Hi, I'd like a reception robot for the college's 3D printing centre: a life-size figure in a long bell skirt that stands by the counter, greets visitors and explains what we do. Staff keep leaving their work to do that. We need one this year and no more, in front of visitors by the open day. The students will build and repair it. The budget is middling: it should look finished, but it isn't an exhibition piece.

Make it about 1.6 m tall, at most 700 mm across on the floor, able to pass an 800 mm doorway, and at most 30 kg so two people can carry it. It stays in one spot, on tiles that are out by up to 5 mm. The head should turn at least 40° each way and each arm lift at least 40° forward, each move within 1.5 s. If the power goes, a raised arm must not drop. It talks when a visitor asks it to, and notices when someone speaks; it needn't understand them. It shows our information card (252 x 168 mm) at the chest, changed without tools. It plugs into a wall socket, but with students inside it I want nothing above 24 V in the figure, and 40 W at most.

People will touch it. Each hand has to bear 0.5 kg and the card holder 10 N. A moving arm may push a visitor with no more than 25 N at the hand, and staff behind it must be able to stop it at once. Someone will also lean on it, say 200 N on the shoulder or on a hand, and it shouldn't go over or break. It will spend time in the big hall, where the floor is ours, and at the counter, where it's rented and must stay unmarked.

**Design reasoning**

## What the brief turns into

Two loads size the figure. The first is an arm raised 45° with 0.5 kg in the palm. The palm then lies 0.34 m from the shoulder axis: 0.5 × 9.81 × 0.34 = 1.7 N m. The arm itself, about 0.5 kg at 0.17 m, adds 0.8, so the shoulder needs 2.5 N m. The second is the 200 N lean at 1,235 mm, which is 247 N m at the floor.

A volume of one rules out any tool or mould.

## Choices at a glance

| Question | Taken | Rejected, and why |
|---|---|---|
| What carries the figure | Column on a steel plate, with light shells round it | Self-supporting shells: bonded plastic would carry every drive, and nothing would stand until all of it was glued |
| How it resists a lean | Feet at the hem, plus floor anchors | Ballast up to 30 kg: 294 N × 251 / 1,235 = 60 N. Feet out to 350 mm at 21 kg: 58 N. Both are far below 200 N |
| How a joint holds | Stepper with self-locking worm | Spur gearmotor: needs a brake, or the arm drops without power |
| Big shells | Printed segments, bonded | Glass fibre or formed sheet: a mould for one figure |

## Standing, and being leant on

The base plate is 574 mm across, 1 mm a side inside the hem. Eight feet on a 544 mm circle put the tipping edge at 272 × cos 22.5° = 251 mm. At 21 kg the figure tips at 206 × 251 / 1,235 = 42 N on the shoulder. Free standing therefore can't meet 200 N.

For the hall, three hollow M20 jacks run down to the floor inside the ring of feet, each taking an M10 anchor. The anchor clamps the jack alone, so its preload doesn't bend the plate.

The column is a 30 mm slotted profile with a section modulus of about 2,150 mm³. If it took the whole lean alone, the stress above the gussets would be 200 × 1,119 / 2,150 = 104 MPa, against a yield of about 170. It would also bend some 40 mm, so a waist plate ties it to the skirt.

A lean down on a hand presses the arm on to its lower stop and twists the crossbar: 200 N × 0.245 m = 49 N m. Its 5 mm sheet alone would see about 97 MPa in shear, close to yield, so an 8 mm backbone is screwed to its front, against the column.

## Three joints, one drive unit

| | Shoulder | Neck |
|---|---|---|
| Needs | 2.5 N m | friction and inertia only (vertical axis) |
| Drive gives | 3 rated, 5 peak | the same |
| Speed | 45°/s, motor 375 rpm | 60°/s, motor 500 rpm |
| Range | 0 to 45° | ±45° |

At 1 A the NEMA 17 motor gives 0.27 N m. Behind a 50:1 worm at 40 % that is 5.4 N m. The worm's lead angle is 3.4°, so it locks itself.

A locked worm can't yield to a visitor, and its gearbox is rated at 6 N m. A friction coupling set to 5 N m therefore sits between gearbox and joint. At the hand it slips at about (5 + 0.8) / 0.34 = 17 N when the arm is coming down. The angle sensor sits on the joint's side of the coupling and keeps the true angle after a slip.

Two 6902 bearings, 20 mm apart, carry the arm. A 200 N lean down on the palm puts 49 N m on a stop pin 24 mm from the axis: the pin takes about 2 kN and the outer bearing about 1.7 kN, against a static rating of about 2 kN. The same push sideways makes 200 × 339 / 20 = 3.4 kN, which can dent them. A hardened 6 mm pin in an arc slot stops each joint just past its range.

## Shells in pieces that fit a printer

The torso is 416 mm over its shoulder pads, too big for the shop's filament printer, so the shells are nylon powder prints, dyed. The skirt splits at 514 mm height, and each section into four segments bonded on 15 mm tongues. The hem hooks under the plate's rim with a 5° turn and one M5 screw.

| Pieces | Material | Process | What it asks of the shape |
|---|---|---|---|
| Head, neck, torso, hatch, skirt, belt, waist ring, arms, card frame | PA12 | nylon powder printing | 3 mm walls as a rule, openings for loose powder, brass inserts |
| Base plate | mild steel S235 | laser, tapped, painted | flat; chamfers where hands hold it |
| Crossbar, gussets, waist angles | aluminium 5052-H32 | laser and bend | square folds |
| Backbone, waist plate | aluminium 5052-H32 | laser | flat |
| Column | aluminium 6063-T6 | sawn, tapped | stock section |
| Housings, adapters, jacks | aluminium 6061-T6 | turned; housings and jacks also milled | round outlines |
| Flange shafts | steel C45 | turned, milled | both journals in one chucking |
| Board tray | PETG | filament printing | flat back |

## Power, voice and wiring

A plug-in adapter (24 V, 2 A) keeps mains outside. Socket, fuse and switch sit low at the back. The stop button, 780 mm up the back on the staff's side, cuts the motors' supply only; the worms then hold.

One board carries the controller, three stepper drivers, an MP3 player and a microphone stage that detects speech. A button below the belt starts the talk through a 4 inch loudspeaker. Motors, couplings, sensors, bearings, buttons and feet are bought.

The supply leads climb the column in clips. With the buttons' leads they pass a grommet in the waist plate. Arms and head are empty, so no cable crosses a joint.

## Building it and getting back in

1. Fit feet, jacks, column and gussets to the base plate.
2. Lower the bonded skirt over the column, turn and lock it.
3. Add belt, waist ring and waist plate, and tie the plate to the column.
4. Set the torso on the ring. Its two pegs locate backbone and crossbar, which are only then clamped to the column.
5. Fit the shoulder drives, then the arms, the neck drive and the head. Each shaft pushes in from outside and takes an E-clip.
6. Fit tray and board, then close the hatch.

The torso's whole back comes off for service. With an arm drawn out, its sensor lifts out sideways and the drive stays in place. Feet, jacks and anchors are set through a door in the skirt with a clear opening of 218 x 238 mm; the front feet are a long reach.

## Check against the brief

The changes called for below aren't in the model yet: it still has the 6902 bearings, their narrower housings and the 5 mm crossbar, and it has no counter clamp or shell opening for one.

| Target | Verdict |
|---|---|
| About 1.6 m tall | Met: 1,604 mm |
| 700 mm on the floor | Met: 592 mm |
| 800 mm doorway | Met: 648 mm over the elbows |
| 30 kg | Met on estimate: 21 kg from wall thicknesses, nearer 24 when the pieces are added up; to be weighed |
| Tiles out by 5 mm | Met: feet and jacks go 8 mm down and 2 mm up |
| 40° moves within 1.5 s | Met: 45° in 1.0 s (arms) and 0.75 s (head), before starting ramps; with ramps of 0.4 s the arms take 1.4 s |
| Arm stays up without power | Met: at 40 % efficiency the worm's friction angle is about 5°, above its 3.4° lead, and the coupling holds 5 N m against 2.5 |
| 24 V inside | Met: the adapter outside gives 24 V, and the board only steps it down |
| 40 W | To be tested: three drivers at 0.5 A draw 36 W, leaving 4 W for the rest, whose 5 V supply can take 5. Before release the controller must be set to power two drivers at most at a time; the worm holds the third joint |
| Talks on request, notices speech | To be tested in a noisy room |
| Card changed without tools | Met: it slides in from above |
| 0.5 kg in each hand | Met: 2.5 N m against 3 rated |
| 10 N on the card holder | Met: pulled forward at the foot it is 10 × 140 / 90 = 16 N on the lower pair of posts, under 0.1 MPa round their inserts, where nylon bears about 25 in shear |
| 25 N at the hand | Met for a steady push: 17 N, or 22 N with 0.5 kg in the palm. A slip at 6 N m would make that 25 N, so each coupling must be measured; a sudden knock is to be tested, and above 25 N the arms must run slower |
| Staff can stop it | Met: the button at the back breaks the motors' supply itself, and the worms lock |
| 200 N lean, hall | On the shoulder or down on a hand: to be tested, bolted down. Estimate at 250 N on the shoulder: 0.7 kN on an anchor, 90 MPa in the plate. Sideways on a hand: **missed**, 3.4 kN on bearings rated at about 2 kN, and about 230 MPa in the crossbar's 5 mm tabs (200 N × 0.31 m on a width of 64 mm), which yield at about 190. Before release the shoulders need larger bearings, with a static rating above 3.4 kN, wider housings to hold them, and a crossbar of thicker sheet. That takes a new layout of the joint: a 6202 (35 mm across, 3.75 kN) would leave 1 mm between its rim and the housing screws' heads, and the housing already ends 0.5 mm short of the crossbar's bend, which grows with the sheet |
| 200 N lean, counter | **Missed**: it tips at 42 to 48 N and can fall on a visitor. Before release there, the column must be clamped to the counter through an opening in the shell, and clamp and counter tested at 200 N from every side. To draw clamp and opening we still need the counter's height, edge and strength, and leave to clamp to it. Until then, use it only bolted to the floor |
| Counter floor unmarked | Not shown yet: it stands on rubber soles, with the jacks wound up clear of the floor, but the soles must be ordered in a non-marking grade |
| Budget, open day | Not costed; nothing waits for a mould. Open until prints, metalwork and bought parts are quoted, with delivery dates |

The arms are the weak link when someone leans on a hand. The elbow's 30 mm bonded plugs see 54 N m, which is at least 23 MPa in nylon. Try this on a spare arm first, and sideways too: the plug at the shoulder then sees 200 N × 0.314 m = 63 N m. If a plug or its bond gives way, the plugs must be made thicker.

design.py (build123d, millimetres) builds the pieces and their assembly, and ends with product, the parts list, where each made piece names the folder of its shop programs. Its other words: bodies: what moves as one, the first standing still; joins: how the copies of a body hold; joints: a tree, each at 0 in the pose drawn; holds_by: the pair that keeps a setting, or hand, or load; couples: gears, screws, belts and cables; cables: drawn only; order: each copy with the way it comes from, and how far; show: about six seconds of the product at work; set: formed after fitting; prop: only held or worked on; carries: the load of its use; yearly: how many are made in a year; spec: the ratings, loads, sizes and flows of such a product; turn: leaves its place by turning; drives: what moves each axis; tools: tool points with their payload; unit: two parts of one bought reducer or screw. Part 1 of 3:

FILE: design.py
"""Life-size reception robot: a hollow figure on a column, with a driven neck and two driven shoulders."""
import functools
import math
from itertools import accumulate, groupby

from build123d import *

# The face looks along -y, the robot's left is +x. Shells are drawn on the figure's axis, with heights from the floor.

# ---------------------------------------------------------------- outer form
# Rows: height, half width, half depth, fullness (2 is an ellipse), and the centre's shift.
LOWER_SKIRT = ((6, 296, 296), (90, 291, 287), (170, 283.5, 275), (250, 274, 260), (330, 261.5, 242), (420, 241.5, 217.5), (472, 227, 202), (514, 219, 193))
UPPER_SKIRT = (LOWER_SKIRT[-1], (620, 190.5, 167), (730, 161.5, 142), (800, 147.5, 130), (878, 139.5, 123))
WAIST = ((878, 138, 122), (947, 143, 126), (967, 146, 128))
TORSO = ((967, 146, 128, 2), (1033, 160, 128, 2.3), (1115, 183, 127, 2.7), (1184, 197, 122, 3), (1230, 200, 112, 3.2),
         (1270, 194, 94, 3.5), (1294, 182, 74, 4), (1306, 168, 58, 4.5))
NECK_Z, NECK_RIM = TORSO[-1][0], 1.5  # the neck's flare ends in an upright rim, since a feather edge doesn't print
NECK = ((NECK_Z + NECK_RIM, 106, 48), (1313, 93, 47), (1319, 77, 46), (1325, 59, 44.5), (1331, 48, 43), (1338, 42, 41), (1346, 40, 40), (1365, 40, 40))
HEAD = ((1367, 41, 41), (1385, 73, 73), (1410, 98, 98), (1445, 117, 117), (1490, 124, 124), (1520, 120, 120),
        (1542, 113, 113), (1572, 92, 92), (1591, 55, 55))
FOREARM = ((25, 25, 25), (120, 24.5, 24.5), (180, 23, 23), (200, 20.5, 20.5), (210, 17, 17))  # from the elbow
HAND = ((0, 17, 17, 2, 0, 0), (12, 19.5, 21, 2, 2, -1), (32, 21, 26, 2.1, 3, -2), (60, 21.5, 29, 2.1, 4, -4), (86, 20.5, 28, 2.1, 8.5, -8),
        (105, 17, 22, 2, 15, -11), (116, 10, 13, 2, 19, -13), (119, 5, 6.5, 2, 20, -14), (120, 1, 1, 2, 20, -14))  # from the wrist; x is the palm's side
HEM_Z, SEAM_Z, BELT_Z, RING_Z = LOWER_SKIRT[0][0], UPPER_SKIRT[0][0], WAIST[0][0], WAIST[1][0]
TORSO_Z, NECK_TOP, CHIN_Z, CROWN_Z = TORSO[0][0], NECK[-1][0], HEAD[0][0], HEAD[-1][0]
WALL = 3  # printed shells
FIT, GLUE = 0.15, 0.2  # play a side of printed spigots, and the skirt's bond line
LIP_PLAY, M4_HOLE, M5_HOLE = 0.5, 5.5, 6.2  # between large printed rings: play a side, and screw holes
STROKE_W = 4.5  # half the foot of the lines in the flower and the belt

# Skirt
RELIEF = 0.8  # height of the flower's lines on the hem
FLOWER_AT = (-84, 170)
PETALS = ((0, 14, [0]), (22, 19, range(90, 450, 72)), (47, 24, range(64, 410, 51)), (70, 22, range(90, 450, 40)), (90, 22, (26, 166)))  # distance, radius, angles
FLOWER_SQUASH, PETAL_GAP, LEAF_BOW = 0.72, 6, 13
LEAVES = (((22, 135), (64, 212)), ((-144, 230), (-202, 262)))  # from stalk to tip
CURLS = ((-186, 74, 22), (-150, 80, 20), (-146, 80, 12), (-120, 86, 14), (-36, 46, 13), (-14, 44, 13), (12, 48, 13), (38, 48, 13), (68, 58, 13))  # x, z, radius
STALKS = (((-116, 81), (-72, 102), -3), ((-68, 71), (8, 82), -3), ((12, 85), (78, 82), 4), ((30, 150), (56, 198), 1))  # and the leaf's vein: ends and bow
BUTTON_AT, PANEL, PANEL_RISE = (94, 851), 5, 0.5  # buttons and inlets sit on flat pads of this thickness
INLET_Z, SOCKET_X, FUSE_X, SWITCH_X = 70, 80, 40, -42  # at the back
STOP_Z = 780  # at the back and low, so that a slap on the button has a short lever
LOWER_SIDE, UPPER_SIDE, PRINT_TURN = 38, 15, 45  # half the angle of the side segments, and how the large ones stand in the printer
LAP, LAP_ROOM, RIB_W, RIB_DEPTH = 15, 2, 5, 12  # a side segment's tongue, the room at its far end, and its rib
LEDGE_W, LEDGE_T, HEM_PLAY = 6, 5, 1  # the ledge with which the hem stands on the base plate's rim, and its play a side
HOOK_R, HOOK_T, HOOK_ANGLES = 278, 6, [a + turn for turn in (0, 180) for a in (0, 50, 130)]  # bayonet under that rim
HOOK_POST, HOOK_TOE, HOOK_TURN, LOCK_R = 2, 4.5, 5, 258  # three angles, and the place of the screw that locks it
DOOR_W, DOOR_H, DOOR_Z, DOOR_CORNER, DOOR_REBATE, PASSAGE_CORNER = 230, 250, 235, 18, 6, 56  # to the feet and the inlets' nuts
DOOR_CUP, DOOR_DEPTH, DOOR_GAP = 15, 10, 0.3  # the cups of its screws, their seats under the skin, and its play
SEAM_OPENING, SEAM_BOLTS, SEAM_FLANGE, SEAM_LIP = (190, 164), (200, 174), 5, 10
SEAM_ANGLES = [a + turn for turn in (0, 180) for a in (0, 55, 90, 125)]
BOSS_D, BOSS_H = 15, 16  # the lugs that take inserts
COLLAR_OPENING, COLLAR_BOLTS, BELT_FLANGE = (111, 95), (121, 105), 5
COLLAR_ANGLES = [30 + 60 * k for k in range(6)]

# Waist
BELT_WALL, RING_WALL, LIP = 4, 8, 3
PLEAT_CENTRE, PLEAT_RADII, PLEAT_DEPTH = 775, range(115, 205, 9), 0.6
SIDE_PLEAT_AT, SIDE_PLEAT_RADII = (150, 790), (112, 103, 94)  # a smaller fan lies over the large one at each hip
REVEAL_H, REVEAL_DEPTH = 2, 1.5  # the grooves above and below the belt
WAIST_BOLT_R, WAIST_ANGLES = 110, [60 * k for k in range(6)]
AL_T = 3  # aluminium sheet of gussets, angles and waist plate
WAIST_PLATE, WAIST_PLATE_Z = (136, 118), TORSO_Z - AL_T
GROMMET_AT, GROMMET_HOLE = (0, -8), 30
HAND_HOLE, WAIST_HAND_Y = (150, 70), 50  # to the buttons' nuts, and for air
WAIST_AIR_HOLE, WAIST_AIR_AT = 50, [(side * 66, -16) for side in (-1, 1)]
ANGLE_LEG, ANGLE_W, ANGLE_HOLE = 36, 30, 22

# Torso
TORSO_FLANGE, TORSO_OPENING = 6, (131, 113)
SHOULDER_Z, PAD_X, PAD_D = 1235, 208, 74
SPIGOT_D, SPIGOT_BORE = 60, 65  # head and arms turn in the neck and the pads
PEG_X, PEG_D, PEG_POST_D, PEG_SLOT = 105, 14.5, 24, 3  # two pegs of the torso locate the crossbar, one in a hole and one in a slot
GRILLE_Z, GRILLE_RINGS, GRILLE_PITCH, GRILLE_HOLE = 1029, 8, 5.5, 2.5
SPEAKER_Y, SPEAKER_D, SPEAKER_BOLT_R, SPEAKER_RIM = -108, 102, 58, 3
HATCH_Y, HATCH_Z, HATCH_GAP = 50, 976, 0.3
HATCH_POSTS = ((-126, 1289), (126, 1289), (-132, 1025), (132, 1025))
HATCH_SPIGOT, HATCH_PILOT, HATCH_SEAT = 10, 2, 5  # the posts' spigots, and the floor under the screw heads
POST_PLAYS = FIT, 1, 1, 1  # of hatch and frame, the first post locates and the others have room
VENT_Z, VENT_X, VENT_SIZE = 1222, 48, (64, 4)
NECK_PILOT_D, NECK_BOLTS = 72, [(x, y) for x in (-62, 62) for y in (-16, 16)]
MIC_AT, MIC_LEAN, MIC_STALK = (92, 38), 9, 34
FRAME_W, FRAME_H, FRAME_T, FRAME_RAIL, FRAME_LEAN = 268, 182, 10, 13, 15
FRAME_Y, FRAME_Z, FRAME_SEAM, FRAME_SEAM_SIZE = -180, 1010, 66, (0.8, 0.5)  # a fine seam crosses both rails at this height
FRAME_POSTS, POST_D, POST_Y, POST_FLOOR = [(x, z) for x in (-80, 80) for z in (1060, 1150)], 16, -114, 5
SHEET_W, SHEET_H, SHEET_T, SHEET_FOOT, SLOT_BACK = 252, 168, 0.5, 7, 6

# Head
EYE_AT, EYE, EYE_DEPTH, PUPIL, EYE_BLEND = (45, 1508), (24.5, 33), 10, (17, 26.5), 2.5
MOUTH_Z, MOUTH_W = 1431, 36
UNDERLIP_Z, UNDERLIP_W, UNDERLIP_BOW, UNDERLIP_H = MOUTH_Z - 3, 42, 7, 0.9
EAR_X, EAR_Z, EAR_D, EAR_H = 114, 1490, 92, 6.5
CROWN_D, CROWN_H, CROWN_PLUG = 102, 13, 80

# Arms: elbows and wrists are rigid
BALL_X, BALL_D, BALL_FLAT, ELBOW_D = 224, 87, 14, 88
BALL_RIM, BALL_SEAM = 4.5, 1.8  # a round seam parts each shoulder ball from its rim at the pad
UPPER_ARM, UPPER_ARM_D, ARM_SPLAY, ARM_LEAN = 270, 55, 12, 10
BALL_SEAT, ELBOW_SEAT = 33.5, 34  # where the upper arm meets its balls
FOREARM_TURN, FOREARM_RISE, FOREARM_DROP = 43, 3, 10
PLUG_D, PLUG_L, WRIST_PLUG_D, WRIST_PLUG_L, KEY = 30, 18, 22, 20, 2.5  # keyed plugs
THUMB_ROOT, THUMB_TIP, THUMB_D, THUMB_BLEND = (4, -11, 21), (19, -37, 22), (17, 11), 6

# ---------------------------------------------------------------- inner frame
BASE_D, BASE_T, BASE_Z = 574, 4, 18  # as wide as the hem lets it be
BASE_TOP = BASE_Z + BASE_T
HEM_TOP = BASE_TOP + LEDGE_T
FOOT_R, FOOT_ANGLES, FOOT_D, FOOT_H = 272, [22.5 + 45 * k for k in range(8)], 36, 44
AIR_R, AIR_ANGLES, AIR_HOLE = 190, (90, 228, 312), 106  # air comes in here and leaves by the hatch; the plate is carried by them too
ANCHOR_R, ANCHOR_ANGLES, ANCHOR_HOLE = 235, (45, 135, 270), 11  # for M10 floor anchors, where a crowd may lean on the figure
JACK_D, JACK_PITCH, JACK_H, JACK_SOLE_D, JACK_SOLE_T = 20, 1.5, 42, 36, 5  # each anchor passes through a hollow jack, M20 x 1.5
JACK_RELIEF_D, JACK_RELIEF_W, JACK_FLATS, JACK_FLAT_H, JACK_LEAD = 17.7, 4, 17, 7, 1
JACK_NUT = (30, 10)  # across its flats, and high
SLOT_HOLE_D, CLINCH_HOLE_D, RIVET_NUT_D, RIVET_NUT_RIM, RIVET_NUT_L = 7, 6.4, 11, 1.5, 14
COLUMN, COLUMN_L, COLUMN_Y = 30, 1245, -64  # slotted profile, series 30, slot 8
COLUMN_BACK = COLUMN_Y + COLUMN / 2
SLOT_SIDE = ((4.1, 0), (4.1, 2.2), (8.2, 2.2), (8.2, 5), (4.2, 9))  # half width, depth
COLUMN_CORE, COLUMN_VOID, COLUMN_VOID_AT, COLUMN_CORNER, COLUMN_TAP = 6.8, 3.4, 11.6, 2, 22
GUSSET_LEG, GUSSET_START, GUSSET_TIP, GUSSET_HALF, GUSSET_HOLES = 110, 14, 16, 12, (40, 94)
CLIP_HEIGHTS = range(200, 900, 150)
BAR_T, BAR_W, BAR_REACH, BAR_FOOT, BAR_TOP = 5, 64, 180, 1134, 1291  # the crossbar, to the outer faces of its tabs
BAR_BOLTS, BAR_RADIUS, TAB_HOLE = (1150, 1200, 1250), 1.5 * BAR_T, 4.5
BACKBONE_T, BACKBONE_REACH = 8, 165  # the plate between column and crossbar, which takes the twist of a hand that is leant on
BACKBONE_BOLTS = [(side * x, SHOULDER_Z + z) for side in (-1, 1) for x in (60, 150) for z in (-21, 21)]
BAR_BEND, WEB_Y = BAR_T + BAR_RADIUS, COLUMN_BACK + BACKBONE_T
TAB_ROOT = WEB_Y + BAR_BEND
TRAY_Z, TRAY_T, TRAY_POST, TRAY_BOLTS, SLEEVE_D, SLEEVE_L = 1054, 4, 8, (-24, 24), 9, 5
BOARD_W, BOARD_H, BOARD_T, BOARD_CORNER = 150, 80, 1.6, 3
BOARD_HOLES = [(x, y) for x in (-70, 0, 70) for y in (-35, 35)]
SOCKETS = {"left motor": (-55, 33), "left sensor": (-39, 33), "neck motor": (-15, 33), "neck sensor": (14, 33), "right motor": (36, 33),
           "right sensor": (55, 33), "supply": (54, -32), "stop": (38, -32), "button": (14, -33), "speaker": (-36, -33), "microphone": (-57, -33)}
ADAPTER_AT = (70, 372)  # it lies behind the skirt, out of the wall socket

# ---------------------------------------------------------------- drive unit
# z runs outward along the joint from the outer face of the crossbar's tab; x points to the back.
SHOULDER_RANGE, NECK_RANGE, OVERRUN = 45, 45, 1
BEARING_BORE, BEARING_D, BEARING_W = 15, 28, 7  # 6902
OUTER_BEARING, INNER_BEARING = -7.5, -27.5  # their inner faces
HOUSING_D, HOUSING_STEP, BARREL_D, HOUSING_PILOT, HOUSING_WAIST, CLIP_ROOM = 56, -22, 48, 32, 25, 33
SEAT_D, JOURNAL_D, EDGE = BEARING_D - 0.02, BEARING_BORE - 0.02, 0.5  # seats 28 N7, pressed; journals 15 f7, so that arms and head push in by hand
TAB_BOLT_R, TAB_ANGLES, TAB_TAP = 23, (-145, -90, 90, 145), 10
SENSOR_D, SENSOR_T, SENSOR_HUB, SENSOR_Z = 36, 8, 16, -40  # hollow-shaft potentiometer
SENSOR_COLLAR, SENSOR_NOTCH, SENSOR_SOCKET = 0.5, (3, 3.04), (8, 10, 6)  # its hub stands out of both faces; notch and socket by depth and width
SENSOR_PIN_D, SENSOR_PIN_L = 3, 8  # it rides on the stub, clear of the housing all round; only this pin in its notch keeps the case from turning
HOUSING_ROOM, ROOM_END, SENSOR_MIDDLE = SENSOR_D + 1, SENSOR_Z + SENSOR_T + 1, SENSOR_Z + SENSOR_T / 2
WINDOW_W, WINDOW_END, WINDOW_R, WINDOW_FLOOR, WINDOW_LIP = SENSOR_D + 2, -53, 4.5, 2, 12
GEARBOX_Z, ADAPTER_D, ADAPTER_T, PILOT_PLAY = -86, 41, 10, 0.06
HOUSING_END, ADAPTER_SEAT = GEARBOX_Z + EDGE, GEARBOX_Z + ADAPTER_T
ADAPTER_SCREW_Z, ADAPTER_ANGLES = (HOUSING_END + ADAPTER_SEAT) / 2, (0, 90, 180, 270)
GEARBOX_D, GEARBOX_L, GEARBOX_PILOT, GEARBOX_BOLT_R, WORM_OFFSET, WORM_END = 52, 44, 22, 14, 20, 30  # worm gearbox for NEMA 17
MOTOR_W, MOTOR_L = 42.3, 48  # NEMA 17
WORM_RATIO, WORM_MODULE, WORM_L, WHEEL_W, GEAR_ROOM = 50, 0.6, 20, 8, 1  # a single start, with a lead angle of 3.4 degrees
WHEEL_D = WORM_RATIO * WORM_MODULE
WORM_D = 2 * WORM_OFFSET - WHEEL_D
OUTPUT_D, OUTPUT_ENDS, SPINDLE_D, SPINDLE_ENDS, GEAR_PLAY = 8, (-38, 23), 5, (-18, 74), 0.05  # the wheel's shaft and the worm's
ROTOR_D, ROTOR_L, ROTOR_START, AIR_GAP = 22, 30, WORM_END + 8, 0.1
WORM_PLANE = Plane((0, WORM_OFFSET, -GEARBOX_L / 2), x_dir=(0, 1, 0), z_dir=(1, 0, 0))
MOTOR_SOCKET = (WORM_END + MOTOR_L - 6, WORM_OFFSET, -GEARBOX_L - 5)
CORNERS = (45, 135, 225, 315)
FLANGE_Z, FLANGE_TOP, FLANGE_BOLT_R, FLANGE_PILOT, FLANGE_PILOT_H, SHAFT_SHOULDER = 1, 10, 20, 20, 3, 18.5
FLANGE_HOLE, FLANGE_HOLE_ANGLES = 12, (90, 180, 270)  # to lighten it
CLIP_GROOVE, CLIP_T, CLIP_Z = 12, 1.3, INNER_BEARING - 0.2  # DIN 6799, 12
STUB_D, STUB_Z, STUB_END, STUB_FLAT, STUB_LEAD = 10, -31, -53, 4, 1.6  # the lead-in reaches under the flat, and picks the loose sensor up
COUPLING_D, COUPLING_L, COUPLING_Z, HUB_SCREWS, HUB_SEAT = 30, 34, -75, ((9, 5), (9, 29)), 3.5
PIN_D, PIN_L, PIN_R, PIN_SLOT = 6, 14, 24, 6.8
# Headed heat-set inserts, by thread: length, hole, knurl, head and head's height. What they hold bears on the head, so no screw jacks them out.
INSERTS = {4: (8, 5.6, 6.3, 7.9, 0.8), 5: (10, 6.4, 7.1, 8.7, 1)}
SUNK_HEAD = 2.24  # ISO 10642: the head's diameter over the thread's
TRAY_INSERT = (6, 4)  # length and hole of the plain M3 inserts under the board

LOW, HIGH = (Align.CENTER, Align.CENTER, Align.MIN), (Align.CENTER, Align.CENTER, Align.MAX)


# ---------------------------------------------------------------- helpers
def between(rows, z):
    """The row at height z, on a curve through the given rows that never overshoots them."""
    rates = [[(v - u) / (b[0] - a[0]) for u, v in zip(a, b)] for a, b in zip(rows, rows[1:])]
    slopes = [rates[0], *([2 * p * q / (p + q) if p * q > 0 else 0 for p, q in zip(a, b)] for a, b in zip(rates, rates[1:])), rates[-1]]
    k = min(max(sum(row[0] <= z for row in rows) - 1, 0), len(rows) - 2)
    h = rows[k + 1][0] - rows[k][0]
    t = min(max((z - rows[k][0]) / h, 0), 1)
    past = z - rows[k][0] - t * h
    return [(1 + 2 * t) * (1 - t) ** 2 * a + t * (1 - t) ** 2 * h * p + t * t * (3 - 2 * t) * b + t * t * (t - 1) * h * q + past * (b - a) / h
            for a, b, p, q in zip(rows[k], rows[k + 1], slopes[k], slopes[k + 1])]


def row_at(rows, z, inset=0):
    """The same, so far under the skin."""
    (_, a, b, *rest), low, high = between(rows, z), between(rows, z - 1), between(rows, z + 1)
    return [z, a - inset * math.hypot(1, (high[1] - low[1]) / 2), b - inset * math.hypot(1, (high[2] - low[2]) / 2), *rest]


def oval(z, a, b, n=2, x=0, y=0):
    turns = [math.tau * (k / 32 + 0.25) for k in range(32)]
    full = [(abs(math.cos(t)) ** n + abs(math.sin(t)) ** n) ** (-1 / n) for t in turns]
    points = [Vector(x + a * r * math.cos(t), y + b * r * math.sin(t), z) for t, r in zip(turns, full)]
    return Wire([Edge.make_spline(points, periodic=True, parameters=list(range(33)))])


def spaced(rows, z0, z1, inset, count):
    """Rows at even steps along the skin."""
    fine = [row_at(rows, z0 + (z1 - z0) * k / 400, inset) for k in range(401)]
    run = [0, *accumulate(math.dist(p[:3], q[:3]) for p, q in zip(fine, fine[1:]))]
    return [fine[min(range(401), key=lambda i: abs(run[i] - run[-1] * k / (count - 1)))] for k in range(count)]


@functools.cache
def body(rows, z0, z1, inset=0, count=2):
    """The solid under the skin between two heights."""
    return Solid.make_loft([oval(*row) for row in spaced(rows, z0, z1, inset, count)])


def skin_plane(rows, x, z, side=-1):
    """The plane that touches the front (side -1) or the back of an elliptic body; its z points outward."""
    def point(x, z):
        _, a, b, *_ = between(rows, z)
        return Vector(x, side * b * math.sqrt(1 - (x / a) ** 2), z)
    across, up = point(x - side, z) - point(x + side, z), point(x, z + 1) - point(x, z - 1)
    return Plane(point(x, z), x_dir=across, z_dir=across.cross(up))


def stroke(rows, points, rise):
    """A shallow round line along points on a body's front, which fades at both ends: a ridge, or with a negative rise a groove."""
    skins, sections = [skin_plane(rows, x, z) for x, z in points], []
    for k, skin in enumerate(skins):
        along = skins[min(k + 1, len(skins) - 1)].origin - skins[max(k - 1, 0)].origin
        across = skin.z_dir.cross(along).normalized() * STROKE_W
        crest = skin.origin + skin.z_dir * rise * (1 if 0 < k < len(skins) - 1 else -0.5)
        left, right = (crest - skin.z_dir * 2 * rise + across * side for side in (1, -1))
        sections.append(Wire([Edge.make_bezier(left, crest + skin.z_dir * 2 * rise, right), Edge.make_line(right, left)]))
    return Solid.make_loft(sections)


def stretches(points, free):
    """The runs of points that are free, and long enough to draw."""
    runs = [list(run) for keep, run in groupby(points, free) if keep]
    return [run[::2] for run in runs if len(run) > 6]


def around(radius, angles):
    """Points on a circle, or on an ellipse of two radii."""
    a, b = radius if isinstance(radius, tuple) else (radius, radius)
    return [(a * math.cos(math.radians(t)), b * math.sin(math.radians(t))) for t in angles]


def level(z):
    return Plane.XY.offset(z)


def upright(y):
    """The plane at this y, with x across and heights up; it looks to the front."""
    return Plane.XZ.offset(-y)


def rod(plane, points, d, length):
    """Round bosses or holes from a plane along its z (back from it, if the length is negative)."""
    return [Solid.make_cylinder(d / 2, abs(length), Plane(plane.from_local_coords((*p, min(length, 0))), plane.x_dir, plane.z_dir)) for p in points]


def insert_holes(plane, points, thread, way=-1):
    """Each with a recess, so that the insert's head lies flush."""
    length, hole, _, head, head_h = INSERTS[thread]
    return [deep + recess for deep, recess in zip(rod(plane, points, hole, way * (length + 2)), rod(plane, points, head + 2 * FIT, way * head_h))]


def radial(angle, radius, z):
    """The plane on a cylinder about z; it looks outward."""
    (x, y), = around(1, [angle])
    return Plane((radius * x, radius * y, z), x_dir=(0, 0, 1), z_dir=(x, y, 0))


def wedge(first, last, radius=BASE_D):
    """What lies between two angles about the figure's axis."""
    with BuildSketch() as sketch:
        Polygon((0, 0), *around(radius, (first, (first + last) / 2, last)), align=None)
    return sketch.sketch


def lugs(radius, angles, width):
    """Lugs that run outward from a bolt circle into the wall."""
    with BuildSketch() as sketch:
        for (x, y), angle in zip(around(radius, angles), angles):
            with Locations(Location((x, y), angle)):
                Circle(width / 2)
                Rectangle(60, width, align=(Align.MIN, Align.CENTER))
    return sketch.sketch


def band(z0, z1, size, width):
    """An elliptic lip or groove, by its outer radii."""
    with BuildPart() as part:
        with BuildSketch(level(z0)):
            Ellipse(*size)
            Ellipse(size[0] - width, size[1] - width, mode=Mode.SUBTRACT)
        extrude(amount=z1 - z0)
    return part.part


def turned(*outline):
    """The half section of a round piece, as radius and height."""
    with BuildSketch(Plane.XZ) as sketch:
        Polygon(*outline, align=None)
    return sketch.sketch


def bend(plane, thickness, length, radius=None):
    """A square bend, as a rule one thickness in radius: it fills the plane's first quadrant and runs along its z."""
    radius = radius or thickness
    with BuildPart() as part:
        with BuildSketch(plane):
            Circle(radius + thickness)
            Circle(radius, mode=Mode.SUBTRACT)
            Rectangle(3 * thickness, 3 * thickness, align=Align.MIN, mode=Mode.INTERSECT)
        extrude(amount=length)
    return part.part


def keyed(plane, d, length, play=0, flat=KEY):
    """A plug with a flat on its +x side and a lead-in, or with play its socket."""
    with BuildPart() as part:
        with BuildSketch(plane):
            Circle(d / 2 + play)
            with Locations((d / 2 - flat + play, 0)):
                Rectangle(d, d, align=(Align.MIN, Align.CENTER), mode=Mode.SUBTRACT)
        extrude(amount=length)
        if not play:
            chamfer(part.faces().sort_by(Axis(plane.origin, plane.z_dir * length))[-1].edges(), 0.8)
    return part.part


def heading(turn, rise):
    """Forward, turned toward the middle and raised."""
    turn, rise = math.radians(turn), math.radians(rise)
    return Vector(-math.sin(turn) * math.cos(rise), -math.cos(turn) * math.cos(rise), math.sin(rise))


def toward(origin, z_dir, x_near):
    return Plane(origin, x_dir=Vector(x_near) - z_dir * z_dir.dot(Vector(x_near)), z_dir=z_dir)


def other_side(plane):
    flip = lambda v: Vector(-v.X, v.Y, v.Z)
    return Plane(flip(plane.origin), x_dir=flip(plane.x_dir), z_dir=flip(plane.z_dir))


# The left arm's bones
SHOULDER = Vector(BALL_X, 0, SHOULDER_Z)
ARM_DOWN = Vector(0, 0, -1).rotate(Axis.X, -ARM_LEAN)
ARM_WAY = ARM_DOWN * math.cos(math.radians(ARM_SPLAY)) + Vector(math.sin(math.radians(ARM_SPLAY)), 0, 0)
ELBOW = SHOULDER + ARM_WAY * UPPER_ARM
BALL_PLANE = Plane(SHOULDER, x_dir=ARM_DOWN, z_dir=(1, 0, 0))
UPPER_ARM_PLANE = toward(SHOULDER, ARM_WAY, (1, 0, 0))
FOREARM_PLANE = toward(ELBOW - Vector(0, 0, FOREARM_DROP), heading(FOREARM_TURN, FOREARM_RISE), (0, 0, 1))
WRIST_PLANE = FOREARM_PLANE.offset(FOREARM[-1][0])
FRAME_PLANE = Plane((0, FRAME_Y, FRAME_Z), x_dir=(1, 0, 0), z_dir=Vector(0, -1, 0).rotate(Axis.X, -FRAME_LEAN))
BUTTON_PLANE, STOP_PLANE = skin_plane(UPPER_SKIRT, *BUTTON_AT).offset(PANEL_RISE), skin_plane(UPPER_SKIRT, 0, STOP_Z, 1).offset(PANEL_RISE)
SOCKET_PLANE, FUSE_PLANE, SWITCH_PLANE = (skin_plane(LOWER_SKIRT, x, INLET_Z, 1).offset(PANEL_RISE) for x in (SOCKET_X, FUSE_X, SWITCH_X))
INLET_HOLES, BUTTON_HOLE = ((SOCKET_PLANE, 8.3), (FUSE_PLANE, 12.3), (SWITCH_PLANE, 16.3)), 22.5  # IEC 60947 button hole
DOOR_SEATS = [Plane(skin_plane(LOWER_SKIRT, x * (DOOR_W / 2 - DOOR_CORNER + 4), DOOR_Z + z * (DOOR_H / 2 - DOOR_CORNER + 4), 1).origin, (1, 0, 0), (0, 1, 0)).offset(-DOOR_DEPTH)
              for x in (-1, 1) for z in (-1, 1)]
FEET, JACKS = around(FOOT_R, FOOT_ANGLES), around(ANCHOR_R, ANCHOR_ANGLES)
SEAM_POINTS, COLLAR_POINTS = around(SEAM_BOLTS, SEAM_ANGLES), around(COLLAR_BOLTS, COLLAR_ANGLES)
PEGS, ANGLE_POINTS = [(side * PEG_X, SHOULDER_Z) for side in (1, -1)], [(side * (COLUMN / 2 + ANGLE_HOLE), COLUMN_Y) for side in (1, -1)]
GUSSET_BOLTS = [(x, COLUMN_Y + y) for h in GUSSET_HOLES for x, y in around(COLUMN / 2 + h, (0, 90, 180, 270))]
SPEAKER_BOLTS = [(x, GRILLE_Z + z) for x, z in around(SPEAKER_BOLT_R, CORNERS)]
PIN_SWEEPS = ((-ARM_LEAN - SHOULDER_RANGE, -ARM_LEAN), (ARM_LEAN, ARM_LEAN + SHOULDER_RANGE), (-NECK_RANGE, NECK_RANGE))
TABS = (Plane((BAR_REACH, 0, SHOULDER_Z), (0, 1, 0), (1, 0, 0)), Plane((-BAR_REACH, 0, SHOULDER_Z), (0, 1, 0), (-1, 0, 0)),
        Plane((0, 0, BAR_TOP), (0, 1, 0), (0, 0, 1)))  # left shoulder, right shoulder, neck


# ---------------------------------------------------------------- skirt
# Each of its two sections is larger than the printer: four segments are bonded on their tongues, and the joints filled and sanded flush
def flower():
    """The lines of the ornament low on the skirt's front: each petal lies behind those before it, leaves and curls behind all."""
    lines, petals = [], []
    free = lambda p: all(math.dist(p, centre) > radius + PETAL_GAP for centre, radius in petals)
    arc = lambda x, z, radius, first, last: [(x + u, z + v) for u, v in around(radius, range(round(first), round(last), 10))]
    for distance, radius, angles in PETALS:
        for angle in angles:
            x, z = (a + b for a, b in zip(FLOWER_AT, around((distance, distance * FLOWER_SQUASH), [angle])[0]))
            lines += stretches(arc(x, z, radius, angle - 150, angle + 150), free)
            petals.append(((x, z), radius))
    for stalk, tip, bow in (*[(*leaf, side * LEAF_BOW) for leaf in LEAVES for side in (1, -1)], *STALKS):
        curve = SagittaArc(stalk, tip, bow)
        lines += stretches([tuple(curve @ (k / 20))[:2] for k in range(1, 20)], free)
    for x, z, radius in CURLS:
        lines += stretches(arc(x, z, radius, 95, 280), free)
    return lines


def under_skin(rows, inset):
    """The solid so far under a section's skin, running on past both ends."""
    return body(rows, rows[0][0] - 5, rows[-1][0] + 5, inset, 24)


def hook():
    """Its toe turns under the base plate's rim until its post meets the notch's end"""
    outer, toe = BASE_D / 2 + WALL, BASE_Z - LIP_PLAY
    with BuildPart() as part:
        for top, arc in ((BASE_TOP, HOOK_POST), (toe, HOOK_POST + HOOK_TOE)):
            revolve(turned((HOOK_R, toe - HOOK_T), (outer, toe - HOOK_T), (outer, top), (HOOK_R, top)), Axis.Z, arc)
        chamfer(part.edges().filter_by_position(Axis.Z, toe, toe).filter_by(GeomType.LINE).sort_by(Axis.Y)[-1], 1.5)  # lead-in
    return part.part


@functools.cache
def lower_section():
    """The whole ring: its hem centres on the base plate, and a flange lies under the seam. The inside is"""
    bore, ledge = BASE_D / 2 + HEM_PLAY, BASE_D / 2 - LEDGE_W
    hem = turned((0, HEM_Z), (bore + 2, HEM_Z), (bore, HEM_Z + 3), (bore, BASE_TOP), (ledge, BASE_TOP), (ledge, HEM_TOP), (0, HEM_TOP))
    hooks = [hook().rotate(Axis.Z, angle) for angle in HOOK_ANGLES]
    with BuildPart() as part:
        add(body(LOWER_SKIRT, HEM_Z, SEAM_Z, 0, 24))
        add(body(LOWER_SKIRT, HEM_TOP, SEAM_Z - SEAM_FLANGE, WALL, 24), mode=Mode.SUBTRACT)
        revolve(hem, Axis.Z, mode=Mode.SUBTRACT)
        add(hooks)
        with BuildSketch(level(SEAM_Z)):
            Ellipse(*SEAM_OPENING)
            with Locations(*SEAM_POINTS):
                Circle(M4_HOLE / 2)
        extrude(amount=-SEAM_FLANGE, mode=Mode.SUBTRACT)
    return part.part


@functools.cache
def upper_section():
    """The whole ring: its lip centres in the lower section's flange, and the belt stands on its collar. The inside is"""
    lip = [r - LIP_PLAY for r in SEAM_OPENING]
    with BuildPart() as room:
        add(body(UPPER_SKIRT, SEAM_Z + SEAM_FLANGE, BELT_Z - BELT_FLANGE, WALL, 16))
        for z, height, bolts, angles in ((SEAM_Z, BOSS_H, SEAM_BOLTS, SEAM_ANGLES), (BELT_Z, -BOSS_H, COLLAR_BOLTS, COLLAR_ANGLES)):
            with BuildSketch(level(z)):
                add(lugs(bolts, angles, BOSS_D))
            extrude(amount=height, mode=Mode.SUBTRACT)
    with BuildPart() as part:
        add(body(UPPER_SKIRT, SEAM_Z, BELT_Z, 0, 16))
        add(room.part, mode=Mode.SUBTRACT)
        with BuildSketch(level(SEAM_Z)):
            Ellipse(*lip)
        extrude(amount=-SEAM_LIP, taper=3)
        with BuildSketch(level(SEAM_Z - SEAM_LIP)):
            Ellipse(lip[0] - WALL, lip[1] - WALL)
        extrude(amount=SEAM_LIP + SEAM_FLANGE, mode=Mode.SUBTRACT)
        with BuildSketch(level(BELT_Z)):
            Ellipse(*COLLAR_OPENING)
        extrude(amount=-BELT_FLANGE, mode=Mode.SUBTRACT)
        add([*insert_holes(level(SEAM_Z), SEAM_POINTS, 4, 1), *insert_holes(level(BELT_Z), COLLAR_POINTS, 5)], mode=Mode.SUBTRACT)
    return part.part


def segment(section, middle, half):
    with BuildPart() as part:
        extrude(wedge(middle - half, middle + half), amount=TORSO_Z)
        add(section, mode=Mode.INTERSECT)
    return part.part


def side_segment(section, rows, half, z0, z1):
    """A rib along each edge carries a tongue from z0 to z1, which lies behind the next segment and stops on its flange at the seam"""
    def strips(reach, outer, inner, past):
        with BuildPart() as part:
            with BuildSketch(level(z0 - past)):
                for side in (1, -1):
                    with Locations(Rot(0, 0, side * half) * Pos(BASE_D / 2, side * (reach - RIB_W) / 2)):
                        Rectangle(0.7 * BASE_D, reach + RIB_W)
            extrude(amount=z1 - z0 + 2 * past)
            add(under_skin(rows, outer), mode=Mode.INTERSECT)
            add(under_skin(rows, inner), mode=Mode.SUBTRACT)
        return part.part
    pieces = [segment(section, 0, half), strips(0, WALL / 2, RIB_DEPTH, LAP_ROOM + 1), strips(LAP, WALL + GLUE, 2 * WALL + GLUE, 0)]
    with BuildPart() as part:
        add(pieces)
    return part.part


def cornerwise(piece):
    """A segment as it stands in the printer."""
    with BuildPart() as part:
        add(piece.rotate(Axis.Z, PRINT_TURN))
    return part.part


def with_panels(shell, *holes):
    """A hole for each button or inlet, in a pad that is flat under its rim and under its nut."""
    with BuildPart() as part:
        add(shell)
        for plane, d in holes:
            add([*rod(plane, [(0, 0)], d + 7, -PANEL), *rod(plane.offset(-WALL), [(0, 0)], d + 11, WALL - PANEL)])
            add(rod(plane, [(0, 0)], d, -PANEL), mode=Mode.SUBTRACT)
    return part.part


def door_outline(more, corner=DOOR_CORNER):
    """The door's outline, so much larger all round, drawn through the skirt's back."""
    with BuildPart() as part:
        with BuildSketch(upright(0)):
            with Locations((0, DOOR_Z)):
                RectangleRounded(DOOR_W + 2 * more, DOOR_H + 2 * more, corner + more)
        extrude(amount=-BASE_D)
    return part.part


def door_layer(more, outer, inner):
    """What lies within that outline, between two depths under the skin."""
    return (door_outline(more) & under_skin(LOWER_SKIRT, outer)) - under_skin(LOWER_SKIRT, inner)


def make_lower_skirt_front():
    shell = segment(lower_section(), -90, 90 - LOWER_SIDE)
    with BuildPart() as part:
        add(shell)
        add([stroke(LOWER_SKIRT, line, RELIEF) for line in flower()])
    return cornerwise(part.part)


def make_lower_skirt_back():
    """It has the door's rebate, the tab of the locking screw, and supply socket, fuse and switch"""
    shell, tab = segment(lower_section(), 90, 90 - LOWER_SIDE), lugs(LOCK_R, [90], 24)
    frame, rebate = door_layer(DOOR_REBATE, WALL / 2, 2 * WALL + DOOR_GAP), door_layer(DOOR_GAP, -WALL, WALL + DOOR_GAP)
    passage = door_outline(-DOOR_REBATE, PASSAGE_CORNER)
    with BuildPart() as part:
        add([shell, frame])
        add([rod(seat.offset(-12), [(0, 0)], DOOR_CUP + 2 * WALL, 40)[0] & under_skin(LOWER_SKIRT, WALL + 1) for seat in DOOR_SEATS])
        add([rebate, passage], mode=Mode.SUBTRACT)
        for seat in DOOR_SEATS:
            add([*rod(seat, [(0, 0)], DOOR_CUP + 2 * LIP_PLAY, 2 * DOOR_DEPTH), *insert_holes(seat, [(0, 0)], 4)], mode=Mode.SUBTRACT)
        with BuildSketch(level(BASE_TOP)):
            add(tab)
            Circle(BASE_D / 2, mode=Mode.INTERSECT)
            with Locations((0, LOCK_R)):
                Circle(M5_HOLE / 2, mode=Mode.SUBTRACT)
        extrude(amount=LEDGE_T)
    return cornerwise(with_panels(part.part, *INLET_HOLES))


def make_skirt_door():
    """Feet, jacks and floor anchors are set through it while the figure stands"""
    skin = door_layer(0, 0, WALL)
    with BuildPart() as part:
        add(skin)
        for seat in DOOR_SEATS:
            add(rod(seat, [(0, 0)], DOOR_CUP, 2 * DOOR_DEPTH)[0] & under_skin(LOWER_SKIRT, WALL / 2))
            add([*rod(seat, [(0, 0)], M4_HOLE, WALL), *rod(seat.offset(WALL), [(0, 0)], DOOR_CUP - 5, 2 * DOOR_DEPTH)], mode=Mode.SUBTRACT)
    return part.part


def make_lower_skirt_side():
    return cornerwise(side_segment(lower_section(), LOWER_SKIRT, LOWER_SIDE, HEM_TOP + LAP_ROOM, SEAM_Z - SEAM_FLANGE - GLUE))


def make_upper_skirt_front():
    return cornerwise(with_panels(segment(upper_section(), -90, 90 - UPPER_SIDE), (BUTTON_PLANE, BUTTON_HOLE)))


def make_upper_skirt_back():
    return cornerwise(with_panels(segment(upper_section(), 90, 90 - UPPER_SIDE), (STOP_PLANE, BUTTON_HOLE)))


def make_upper_skirt_side():
    return side_segment(upper_section(), UPPER_SKIRT, UPPER_SIDE, SEAM_Z + SEAM_FLANGE + GLUE, BELT_Z - BELT_FLANGE - LAP_ROOM)


# ---------------------------------------------------------------- waist
def waist_lip(z, inset):
    return [r - inset for r in between(WAIST, z)[1:]]


def make_belt():
    lip = [r - LIP_PLAY for r in COLLAR_OPENING]
    on_belt = lambda p: abs(p[0]) < WAIST[0][1] - 8 and BELT_Z + REVEAL_H + 2 < p[1] < RING_Z - REVEAL_H - 2
    in_view = lambda p: on_belt(p) and math.dist((abs(p[0]), p[1]), SIDE_PLEAT_AT) > SIDE_PLEAT_RADII[0] + STROKE_W
    arc = lambda x, z, radius: [(x + u, z + v) for u, v in around(radius, [1.25 * k for k in range(145)])]
    lines = [line for radius in PLEAT_RADII for line in stretches(arc(0, PLEAT_CENTRE, radius), in_view)]
    lines += [line for side in (-1, 1) for radius in SIDE_PLEAT_RADII for line in stretches(arc(side * SIDE_PLEAT_AT[0], SIDE_PLEAT_AT[1], radius), on_belt)]
    pleats = [stroke(WAIST, line, -PLEAT_DEPTH) for line in lines]
    with BuildPart() as room:
        add(body(WAIST, BELT_Z + BELT_FLANGE, RING_Z + 1, BELT_WALL))
        with BuildSketch(level(RING_Z)):
            add(lugs(WAIST_BOLT_R, WAIST_ANGLES, BOSS_D))
        extrude(amount=-BOSS_H, mode=Mode.SUBTRACT)
    with BuildPart() as part:
        add(body(WAIST, BELT_Z + REVEAL_H, RING_Z - REVEAL_H))
        add(pleats, mode=Mode.SUBTRACT)
        add(body(WAIST, BELT_Z, RING_Z, REVEAL_DEPTH))
        add(room.part, mode=Mode.SUBTRACT)
        with BuildSketch(level(BELT_Z)):
            Ellipse(*lip)
        extrude(amount=-BELT_FLANGE)
        with BuildSketch(level(BELT_Z)):
            Ellipse(lip[0] - WALL, lip[1] - WALL)
            with Locations(*COLLAR_POINTS):
                Circle(M5_HOLE / 2)
        extrude(amount=BELT_FLANGE, both=True, mode=Mode.SUBTRACT)
        add(band(RING_Z - LIP - LIP_PLAY, RING_Z, waist_lip(RING_Z, BELT_WALL - LIP_PLAY), 5), mode=Mode.SUBTRACT)
        add(insert_holes(level(RING_Z), around(WAIST_BOLT_R, WAIST_ANGLES), 5), mode=Mode.SUBTRACT)
    return part.part


def make_waist_ring():
    with BuildPart() as room:
        add(body(WAIST, RING_Z - 1, TORSO_Z + 1, RING_WALL + 1))
        with BuildSketch(level(RING_Z)):
            add(lugs(WAIST_BOLT_R, WAIST_ANGLES, BOSS_D))
        extrude(amount=WAIST_PLATE_Z - RING_Z, mode=Mode.SUBTRACT)
    with BuildPart() as part:
        add(body(WAIST, RING_Z, TORSO_Z))
        add(room.part, mode=Mode.SUBTRACT)
        add(band(RING_Z - LIP, RING_Z, waist_lip(RING_Z, BELT_WALL), LIP))
        add(band(TORSO_Z, TORSO_Z + LIP, waist_lip(TORSO_Z, RING_WALL - LIP), LIP))
        add(rod(level(RING_Z), around(WAIST_BOLT_R, WAIST_ANGLES), M5_HOLE, TORSO_Z - RING_Z), mode=Mode.SUBTRACT)
    return part.part


# ---------------------------------------------------------------- torso
def torso_skin():
    return body(TORSO, TORSO_Z, NECK_Z, 0, 22)


def torso_room():
    return body(TORSO, TORSO_Z + TORSO_FLANGE, NECK_Z - WALL, WALL, 22)


def grille():
    return [(x, GRILLE_Z + z) for ring in range(1, GRILLE_RINGS + 1) for x, z in around(ring * GRILLE_PITCH, [60 * k / ring for k in range(6 * ring)])]


def make_torso():
    with BuildPart() as bosses:
        with BuildSketch(upright(SPEAKER_Y)):
            with Locations((0, GRILLE_Z)):
                Circle(SPEAKER_D / 2)
            with Locations(*SPEAKER_BOLTS):
                Circle(8)
            with Locations((0, GRILLE_Z)):
                Circle(SPEAKER_D / 2 - 4, mode=Mode.SUBTRACT)
        extrude(amount=30)
        add(rod(upright(POST_Y + POST_FLOOR), FRAME_POSTS, POST_D + 8, 30))
        with BuildSketch(upright(HATCH_Y)):
            for x, z in HATCH_POSTS:
                with Locations(Location((x, z), 90 if z > SHOULDER_Z else 90 - math.copysign(90, x))):
                    Circle(9)
                    Rectangle(40, 18, align=(Align.MIN, Align.CENTER))
        extrude(amount=15)
        with BuildSketch(upright(COLUMN_BACK - 1)):  # the pegs' posts, each with a web to the chest and the top
            with Locations(*PEGS):
                Circle(PEG_POST_D / 2)
                Rectangle(WALL, 2 * (NECK_Z - SHOULDER_Z))
        extrude(amount=80)
    with BuildPart() as pegs:
        add(rod(upright(WEB_Y), PEGS, PEG_D, BACKBONE_T + 2))
        chamfer(pegs.edges().group_by(Axis.Y)[-1], 0.8)
    with BuildPart() as room:
        add(torso_room())
        add(bosses.part, mode=Mode.SUBTRACT)
    with BuildPart() as pads:
        with Locations((0, 0, SHOULDER_Z)):
            Cylinder(PAD_D / 2, 2 * PAD_X, rotation=(0, 90, 0))
        fillet(pads.edges().filter_by(GeomType.CIRCLE), 1.5)
    with BuildPart() as part:
        add(torso_skin())
        add(pads.part)
        add(room.part, mode=Mode.SUBTRACT)
        add(pegs.part)
        with Locations((0, HATCH_Y + 100, HATCH_Z)):  # the back is open behind the hatch
            Box(500, 200, 400, align=LOW, mode=Mode.SUBTRACT)
        with BuildSketch(level(TORSO_Z)):
            Ellipse(*TORSO_OPENING)
        extrude(amount=TORSO_FLANGE, mode=Mode.SUBTRACT)
        add(band(TORSO_Z, TORSO_Z + LIP + LIP_PLAY, waist_lip(TORSO_Z, RING_WALL - LIP - LIP_PLAY), LIP + 2 * LIP_PLAY), mode=Mode.SUBTRACT)
        add([*rod(Plane.YZ.offset(-PAD_X), [(0, SHOULDER_Z)], SPIGOT_BORE, 2 * PAD_X),
             *rod(level(NECK_Z), [(0, 0)], NECK_PILOT_D + 2 * FIT, -WALL), *rod(level(NECK_Z), NECK_BOLTS, 4.8, -WALL),
             *rod(level(NECK_Z), [MIC_AT], 8.4, -WALL),
             *insert_holes(upright(SPEAKER_Y), SPEAKER_BOLTS, 4, 1), *insert_holes(upright(WEB_Y), PEGS, 5, 1)], mode=Mode.SUBTRACT)
        add([seat for frame, hatch, play in zip(FRAME_POSTS, HATCH_POSTS, POST_PLAYS) for seat in (
            *rod(upright(POST_Y), [frame], POST_D + 2 * play, 30), *rod(upright(HATCH_Y), [hatch], HATCH_SPIGOT + 2 * play, HATCH_PILOT))], mode=Mode.SUBTRACT)
        add([*rod(upright(POST_Y), FRAME_POSTS, M4_HOLE, -POST_FLOOR), *insert_holes(upright(HATCH_Y - HATCH_PILOT), HATCH_POSTS, 4, 1)], mode=Mode.SUBTRACT)
        add(rod(upright(SPEAKER_Y), grille(), GRILLE_HOLE, 30), mode=Mode.SUBTRACT)
    return part.part


def make_hatch():
    """The whole back comes off, so that crossbar, drives and board go in"""
    with BuildPart() as room:
        add(torso_room())
        add(rod(upright(HATCH_Y - 5), HATCH_POSTS, 15, -100), mode=Mode.SUBTRACT)
    with BuildPart() as part:
        add(torso_skin())
        add(room.part, mode=Mode.SUBTRACT)
        with Locations((0, HATCH_Y + HATCH_GAP + 100, HATCH_Z + HATCH_GAP)):
            Box(500, 200, 400, align=LOW, mode=Mode.INTERSECT)
        add(rod(upright(HATCH_Y - HATCH_PILOT), HATCH_POSTS, HATCH_SPIGOT, -4))
        add(rod(upright(HATCH_Y - HATCH_PILOT + HATCH_SEAT), HATCH_POSTS, 9.5, -100), mode=Mode.SUBTRACT)
        add(rod(upright(HATCH_Y - HATCH_PILOT), HATCH_POSTS, M4_HOLE, -HATCH_SEAT), mode=Mode.SUBTRACT)
        with BuildSketch(upright(HATCH_Y)):
            with Locations((0, VENT_Z)):
                with GridLocations(2 * VENT_X, 10, 2, 5):
                    SlotOverall(*VENT_SIZE)
        extrude(amount=-100, mode=Mode.SUBTRACT)
    return part.part


def make_chest_frame():
    with BuildPart() as part:
        add(rod(upright(POST_Y), FRAME_POSTS, POST_D, 80))
        split(bisect_by=FRAME_PLANE.offset(-FRAME_T + 1), keep=Keep.BOTTOM)
        with BuildSketch(FRAME_PLANE) as face:
            Rectangle(FRAME_W, FRAME_H, align=(Align.CENTER, Align.MIN))
            fillet(face.vertices(), 2.5)
            with Locations((0, SHEET_FOOT + SHEET_H)):
                Rectangle(FRAME_W - 2 * FRAME_RAIL, FRAME_H, align=(Align.CENTER, Align.MIN), mode=Mode.SUBTRACT)
        extrude(amount=-FRAME_T)
        with BuildSketch(FRAME_PLANE):  # window
            with Locations((0, FRAME_RAIL)):
                Rectangle(FRAME_W - 2 * FRAME_RAIL, FRAME_H, align=(Align.CENTER, Align.MIN))
        extrude(amount=-SLOT_BACK, mode=Mode.SUBTRACT)
        with BuildSketch(FRAME_PLANE.offset(-SLOT_BACK)):  # slot for the sheet, open at the top
            with Locations((0, SHEET_FOOT)):
                Rectangle(SHEET_W + 1, FRAME_H, align=(Align.CENTER, Align.MIN))
        extrude(amount=2, mode=Mode.SUBTRACT)
        with BuildSketch(FRAME_PLANE):  # seam
            with Locations((0, FRAME_SEAM)):
                Rectangle(FRAME_W, FRAME_SEAM_SIZE[0])
        extrude(amount=-FRAME_SEAM_SIZE[1], mode=Mode.SUBTRACT)
        add(insert_holes(upright(POST_Y), FRAME_POSTS, 4, 1), mode=Mode.SUBTRACT)
    return part.part


def make_information_sheet():
    with BuildPart() as part:
        Box(SHEET_W, SHEET_H, SHEET_T, align=(Align.CENTER, Align.MIN, Align.MIN))
    return part.part


# ---------------------------------------------------------------- neck and head
def make_neck():
    with BuildPart() as room:
        add(body(NECK, NECK_Z - 1, NECK_Z + 22, WALL, 8))
        add([*rod(level(NECK_Z - 1), NECK_BOLTS, BOSS_D - 2, 30), *rod(level(NECK_Z - 1), [(0, 0)], NECK_PILOT_D, 30)], mode=Mode.SUBTRACT)
    with BuildPart() as part:
        add(body(NECK, NECK_Z + NECK_RIM, NECK_TOP, 0, 16))
        extrude(part.faces().sort_by(Axis.Z)[0], amount=NECK_RIM, dir=(0, 0, -1))
        add(room.part, mode=Mode.SUBTRACT)
        add(rod(level(NECK_Z), [(0, 0)], NECK_PILOT_D, -WALL))
        add(rod(level(NECK_Z - WALL), [(0, 0)], SPIGOT_BORE, NECK_TOP - NECK_Z + WALL), mode=Mode.SUBTRACT)
        add(insert_holes(level(NECK_Z), NECK_BOLTS, 4, 1), mode=Mode.SUBTRACT)
    return part.part

def head_body(z0, z1, inset):
    points = [(r, z) for z, r, _ in spaced(HEAD, z0, z1, inset, 9)]
    with BuildPart() as part:
        with BuildSketch(Plane.YZ):
            with BuildLine():
                Spline(*points)
                Polyline(points[-1], (0, z1), (0, z0), points[0])
            make_face()
        revolve(axis=Axis.Z)
        Box(2 * (EAR_X - inset), 300, 2 * CROWN_Z, align=LOW, mode=Mode.INTERSECT)
    return part.part


def eye_socket(plane, more=0):
    with BuildPart() as part:
        for height, shrink in ((1, 0), (-EYE_DEPTH - more, 7)):
            with BuildSketch(plane.offset(height)):
                Ellipse(EYE[0] - shrink + more * 1.5, EYE[1] - shrink + more * 1.5)
        loft()
        if not more:  # the eyeball stays standing
            ball = plane.offset(-2 - PUPIL[0])
            with BuildSketch(Plane(ball.origin, ball.y_dir, ball.x_dir)):
                Ellipse(PUPIL[1], PUPIL[0])
                split(bisect_by=Plane.XZ)
            revolve(axis=Axis(ball.origin, ball.y_dir), mode=Mode.SUBTRACT)
    return part.part


def flange_seat(z):
    """What is cut from a spigot's end for the flange shaft: a pilot bore and four inserts"""
    return [*rod(level(z), [(0, 0)], FLANGE_PILOT + 2 * FIT, 14), *insert_holes(level(z), around(FLANGE_BOLT_R, CORNERS), 4, 1)]


def make_head():
    eyes, mouth = [skin_plane(HEAD, side * EYE_AT[0], EYE_AT[1]) for side in (-1, 1)], skin_plane(HEAD, 0, MOUTH_Z)
    foot = BAR_TOP + FLANGE_TOP
    outside, inside = head_body(CHIN_Z, CROWN_Z, 0), head_body(CHIN_Z + 5, CROWN_Z - 5, WALL)
    sockets, backs = [eye_socket(eye) for eye in eyes], [eye_socket(eye, WALL) for eye in eyes]
    smile = SagittaArc((-UNDERLIP_W / 2, UNDERLIP_Z), (UNDERLIP_W / 2, UNDERLIP_Z), -UNDERLIP_BOW)
    underlip = stroke(HEAD, [tuple(smile @ (k / 6))[:2] for k in range(7)], UNDERLIP_H)
    with BuildPart() as room:
        add(inside)
        add([*backs, *rod(mouth, [(0, -4)], MOUTH_W + 8, -7)], mode=Mode.SUBTRACT)
    with BuildPart() as part:
        add(outside)
        for side in (-1, 1):
            add(Solid.make_cone(EAR_D / 2, EAR_D / 2 - 2 * EAR_H, EAR_H, Plane((side * EAR_X, 0, EAR_Z), z_dir=(side, 0, 0))))
        add(rod(level(foot), [(0, 0)], SPIGOT_D, CHIN_Z - foot))
        chamfer(part.faces().sort_by(Axis.Z)[0].edges(), 1)
        add(room.part, mode=Mode.SUBTRACT)
        add(sockets, mode=Mode.SUBTRACT)
        face = part.faces().sort_by(SortBy.AREA)[-1]
        fillet([edge for edge in face.edges() if any(edge.distance_to(eye.origin) < EYE[1] + EYE_BLEND for eye in eyes)], EYE_BLEND)
        add(underlip)
        with BuildSketch(mouth.offset(1)):
            with BuildLine():
                ThreePointArc((-MOUTH_W / 2, 0), (0, -1.5), (MOUTH_W / 2, 0))
                ThreePointArc((-MOUTH_W / 2, 0), (0, -6), (MOUTH_W / 2, 0))
            make_face()
        extrude(amount=-5, mode=Mode.SUBTRACT)
        add([*rod(level(foot + 12), [(0, 0)], SPIGOT_D - 2 * WALL, CHIN_Z - foot), *rod(level(CROWN_Z), [(0, 0)], CROWN_PLUG + 2 * FIT, -6)], mode=Mode.SUBTRACT)
        add(flange_seat(foot), mode=Mode.SUBTRACT)
    return part.part


def make_crown():
    r, plug = CROWN_D / 2, CROWN_PLUG / 2
    section = turned((0, CROWN_H), (r, CROWN_H), (r - 2, 0), (plug, 0), (plug, -4), (plug - 1, -5), (plug - WALL, -5), (plug - WALL, CROWN_H - WALL), (0, CROWN_H - WALL))
    with BuildPart() as part:
        revolve(section, Axis.Z)
        fillet(part.faces().sort_by(Axis.Z)[-1].edges(), 3)
    return part.part


# ---------------------------------------------------------------- arms
def make_shoulder_ball():
    """z is the shoulder's axis, outward; the arm leaves toward +x."""
    foot, splay = BAR_REACH + FLANGE_TOP - BALL_X, math.radians(ARM_SPLAY)
    seat = toward((0, 0, 0), Vector(math.cos(splay), 0, math.sin(splay)), (0, 0, 1)).offset(BALL_SEAT)
    socket, rim = keyed(seat, PLUG_D, -PLUG_L - 1, FIT), BALL_RIM - BALL_FLAT
    with BuildPart() as room:
        Sphere(BALL_D / 2 - WALL, rotation=(0, 0, 180))
        split(bisect_by=level(-BALL_FLAT + WALL))
        add(rod(level(foot + 12), [(0, 0)], SPIGOT_D - 4 * WALL, 20))
        add([*rod(seat, [(0, 0)], PLUG_D + 2 * WALL, -PLUG_L), *rod(seat.offset(-WALL), [(0, 0)], 70, 20)], mode=Mode.SUBTRACT)
    with BuildPart() as part:
        Sphere(BALL_D / 2, rotation=(0, 0, 180))
        split(bisect_by=level(-BALL_FLAT))
        fillet(part.faces().sort_by(Axis.Z)[0].edges(), 2)
        with Locations((0, 0, rim)):
            Torus(math.sqrt((BALL_D / 2) ** 2 - rim ** 2), BALL_SEAM / 2, rotation=(0, 0, 180), mode=Mode.SUBTRACT)
        split(bisect_by=seat, keep=Keep.BOTTOM)
        add(rod(level(foot), [(0, 0)], SPIGOT_D, -BALL_FLAT - foot))
        chamfer(part.faces().sort_by(Axis.Z)[0].edges(), 1)
        add(room.part, mode=Mode.SUBTRACT)
        add([socket, *flange_seat(foot)], mode=Mode.SUBTRACT)
    return part.part


def make_upper_arm():
    top, end = BALL_SEAT, UPPER_ARM - ELBOW_SEAT
    plugs = [keyed(level(top), PLUG_D, -PLUG_L), keyed(level(end), PLUG_D, PLUG_L)]
    with BuildPart() as part:
        add(rod(level(top), [(0, 0)], UPPER_ARM_D, end - top))
        add(plugs)
        add(rod(level(top + 5), [(0, 0)], UPPER_ARM_D - 2 * WALL, end - top - 10), mode=Mode.SUBTRACT)
        add(rod(level(0), [(0, 0)], PLUG_D - 12, UPPER_ARM), mode=Mode.SUBTRACT)
    return part.part


@functools.cache
def make_left_elbow():
    upper, fore = (Plane(p.origin - ELBOW, p.x_dir, p.z_dir) for p in (UPPER_ARM_PLANE.offset(UPPER_ARM - ELBOW_SEAT), FOREARM_PLANE.offset(FOREARM[0][0])))
    sockets = [keyed(upper, PLUG_D, PLUG_L + 1, FIT), keyed(fore, PLUG_D, -PLUG_L - 1, FIT)]
    with BuildPart() as room:
        Sphere(ELBOW_D / 2 - WALL)
        add([*rod(upper, [(0, 0)], PLUG_D + 2 * WALL, PLUG_L), *rod(upper.offset(WALL), [(0, 0)], 70, -20)], mode=Mode.SUBTRACT)
        add([*rod(fore, [(0, 0)], PLUG_D + 2 * WALL, -PLUG_L), *rod(fore.offset(-WALL), [(0, 0)], 2 * (FOREARM[0][1] + WALL), 30)], mode=Mode.SUBTRACT)
    with BuildPart() as part:
        Sphere(ELBOW_D / 2)
        split(bisect_by=upper)
        add(rod(fore, [(0, 0)], 2 * (FOREARM[0][1] + FIT), 30), mode=Mode.SUBTRACT)
        add(room.part, mode=Mode.SUBTRACT)
        add(sockets, mode=Mode.SUBTRACT)
    return part.part


def make_right_elbow():
    return mirror(make_left_elbow(), Plane.YZ)


def make_forearm():
    start, end = FOREARM[0][0], FOREARM[-1][0]
    plug, socket = keyed(level(start), PLUG_D, -PLUG_L), keyed(level(end), WRIST_PLUG_D, -WRIST_PLUG_L - 3, FIT)
    with BuildPart() as part:
        add(body(FOREARM, start, end, 0, 14))
        add(plug)
        add(body(FOREARM, start + 5, end - WRIST_PLUG_L - 2, WALL, 5), mode=Mode.SUBTRACT)
        add([socket, *rod(level(0), [(0, 0)], PLUG_D - 12, start + 10)], mode=Mode.SUBTRACT)
    return part.part


@functools.cache
def make_left_hand():
    root, tip, plug = Vector(THUMB_ROOT), Vector(THUMB_TIP), keyed(level(0), WRIST_PLUG_D, -WRIST_PLUG_L)
    with BuildPart() as thumb:
        Cone(THUMB_D[0] / 2, THUMB_D[1] / 2, (tip - root).length + THUMB_D[1] / 2, align=LOW)
        fillet(thumb.faces().sort_by(Axis.Z)[-1].edges(), THUMB_D[1] / 2 - 0.5)
    with BuildPart() as part:
        add(body(HAND, 0, HAND[-1][0], 0, 26))
        add(Plane(root, z_dir=tip - root) * thumb.part)
        fillet(part.faces().filter_by(GeomType.CONE).edges().filter_by(GeomType.BSPLINE), THUMB_BLEND)
        add(plug)
        add(body(HAND, 8, HAND[-1][0] - 18, WALL + 1, 8), mode=Mode.SUBTRACT)
        add(rod(level(-WRIST_PLUG_L), [(0, 0)], WRIST_PLUG_D - 12, WRIST_PLUG_L + 12), mode=Mode.SUBTRACT)
    return part.part


def make_right_hand():
    return mirror(make_left_hand(), Plane.XZ)


# ---------------------------------------------------------------- inner frame
def base_outline():
    """The plate as it is cut, with a notch for each hook of the skirt."""
    with BuildSketch() as notches:
        add([wedge(a - HOOK_TURN - 0.3, a + HOOK_POST + 0.1) for a in HOOK_ANGLES])
        Circle(HOOK_R - 1, mode=Mode.SUBTRACT)
    with BuildSketch() as plate:
        Circle(BASE_D / 2)
        add(notches.sketch, mode=Mode.SUBTRACT)
        for d, points in ((9, [(0, COLUMN_Y)]), (RIVET_NUT_D, FEET), (SLOT_HOLE_D, GUSSET_BOLTS), (AIR_HOLE, around(AIR_R, AIR_ANGLES))):
            with Locations(*points):
                Circle(d / 2, mode=Mode.SUBTRACT)
    return plate.sketch
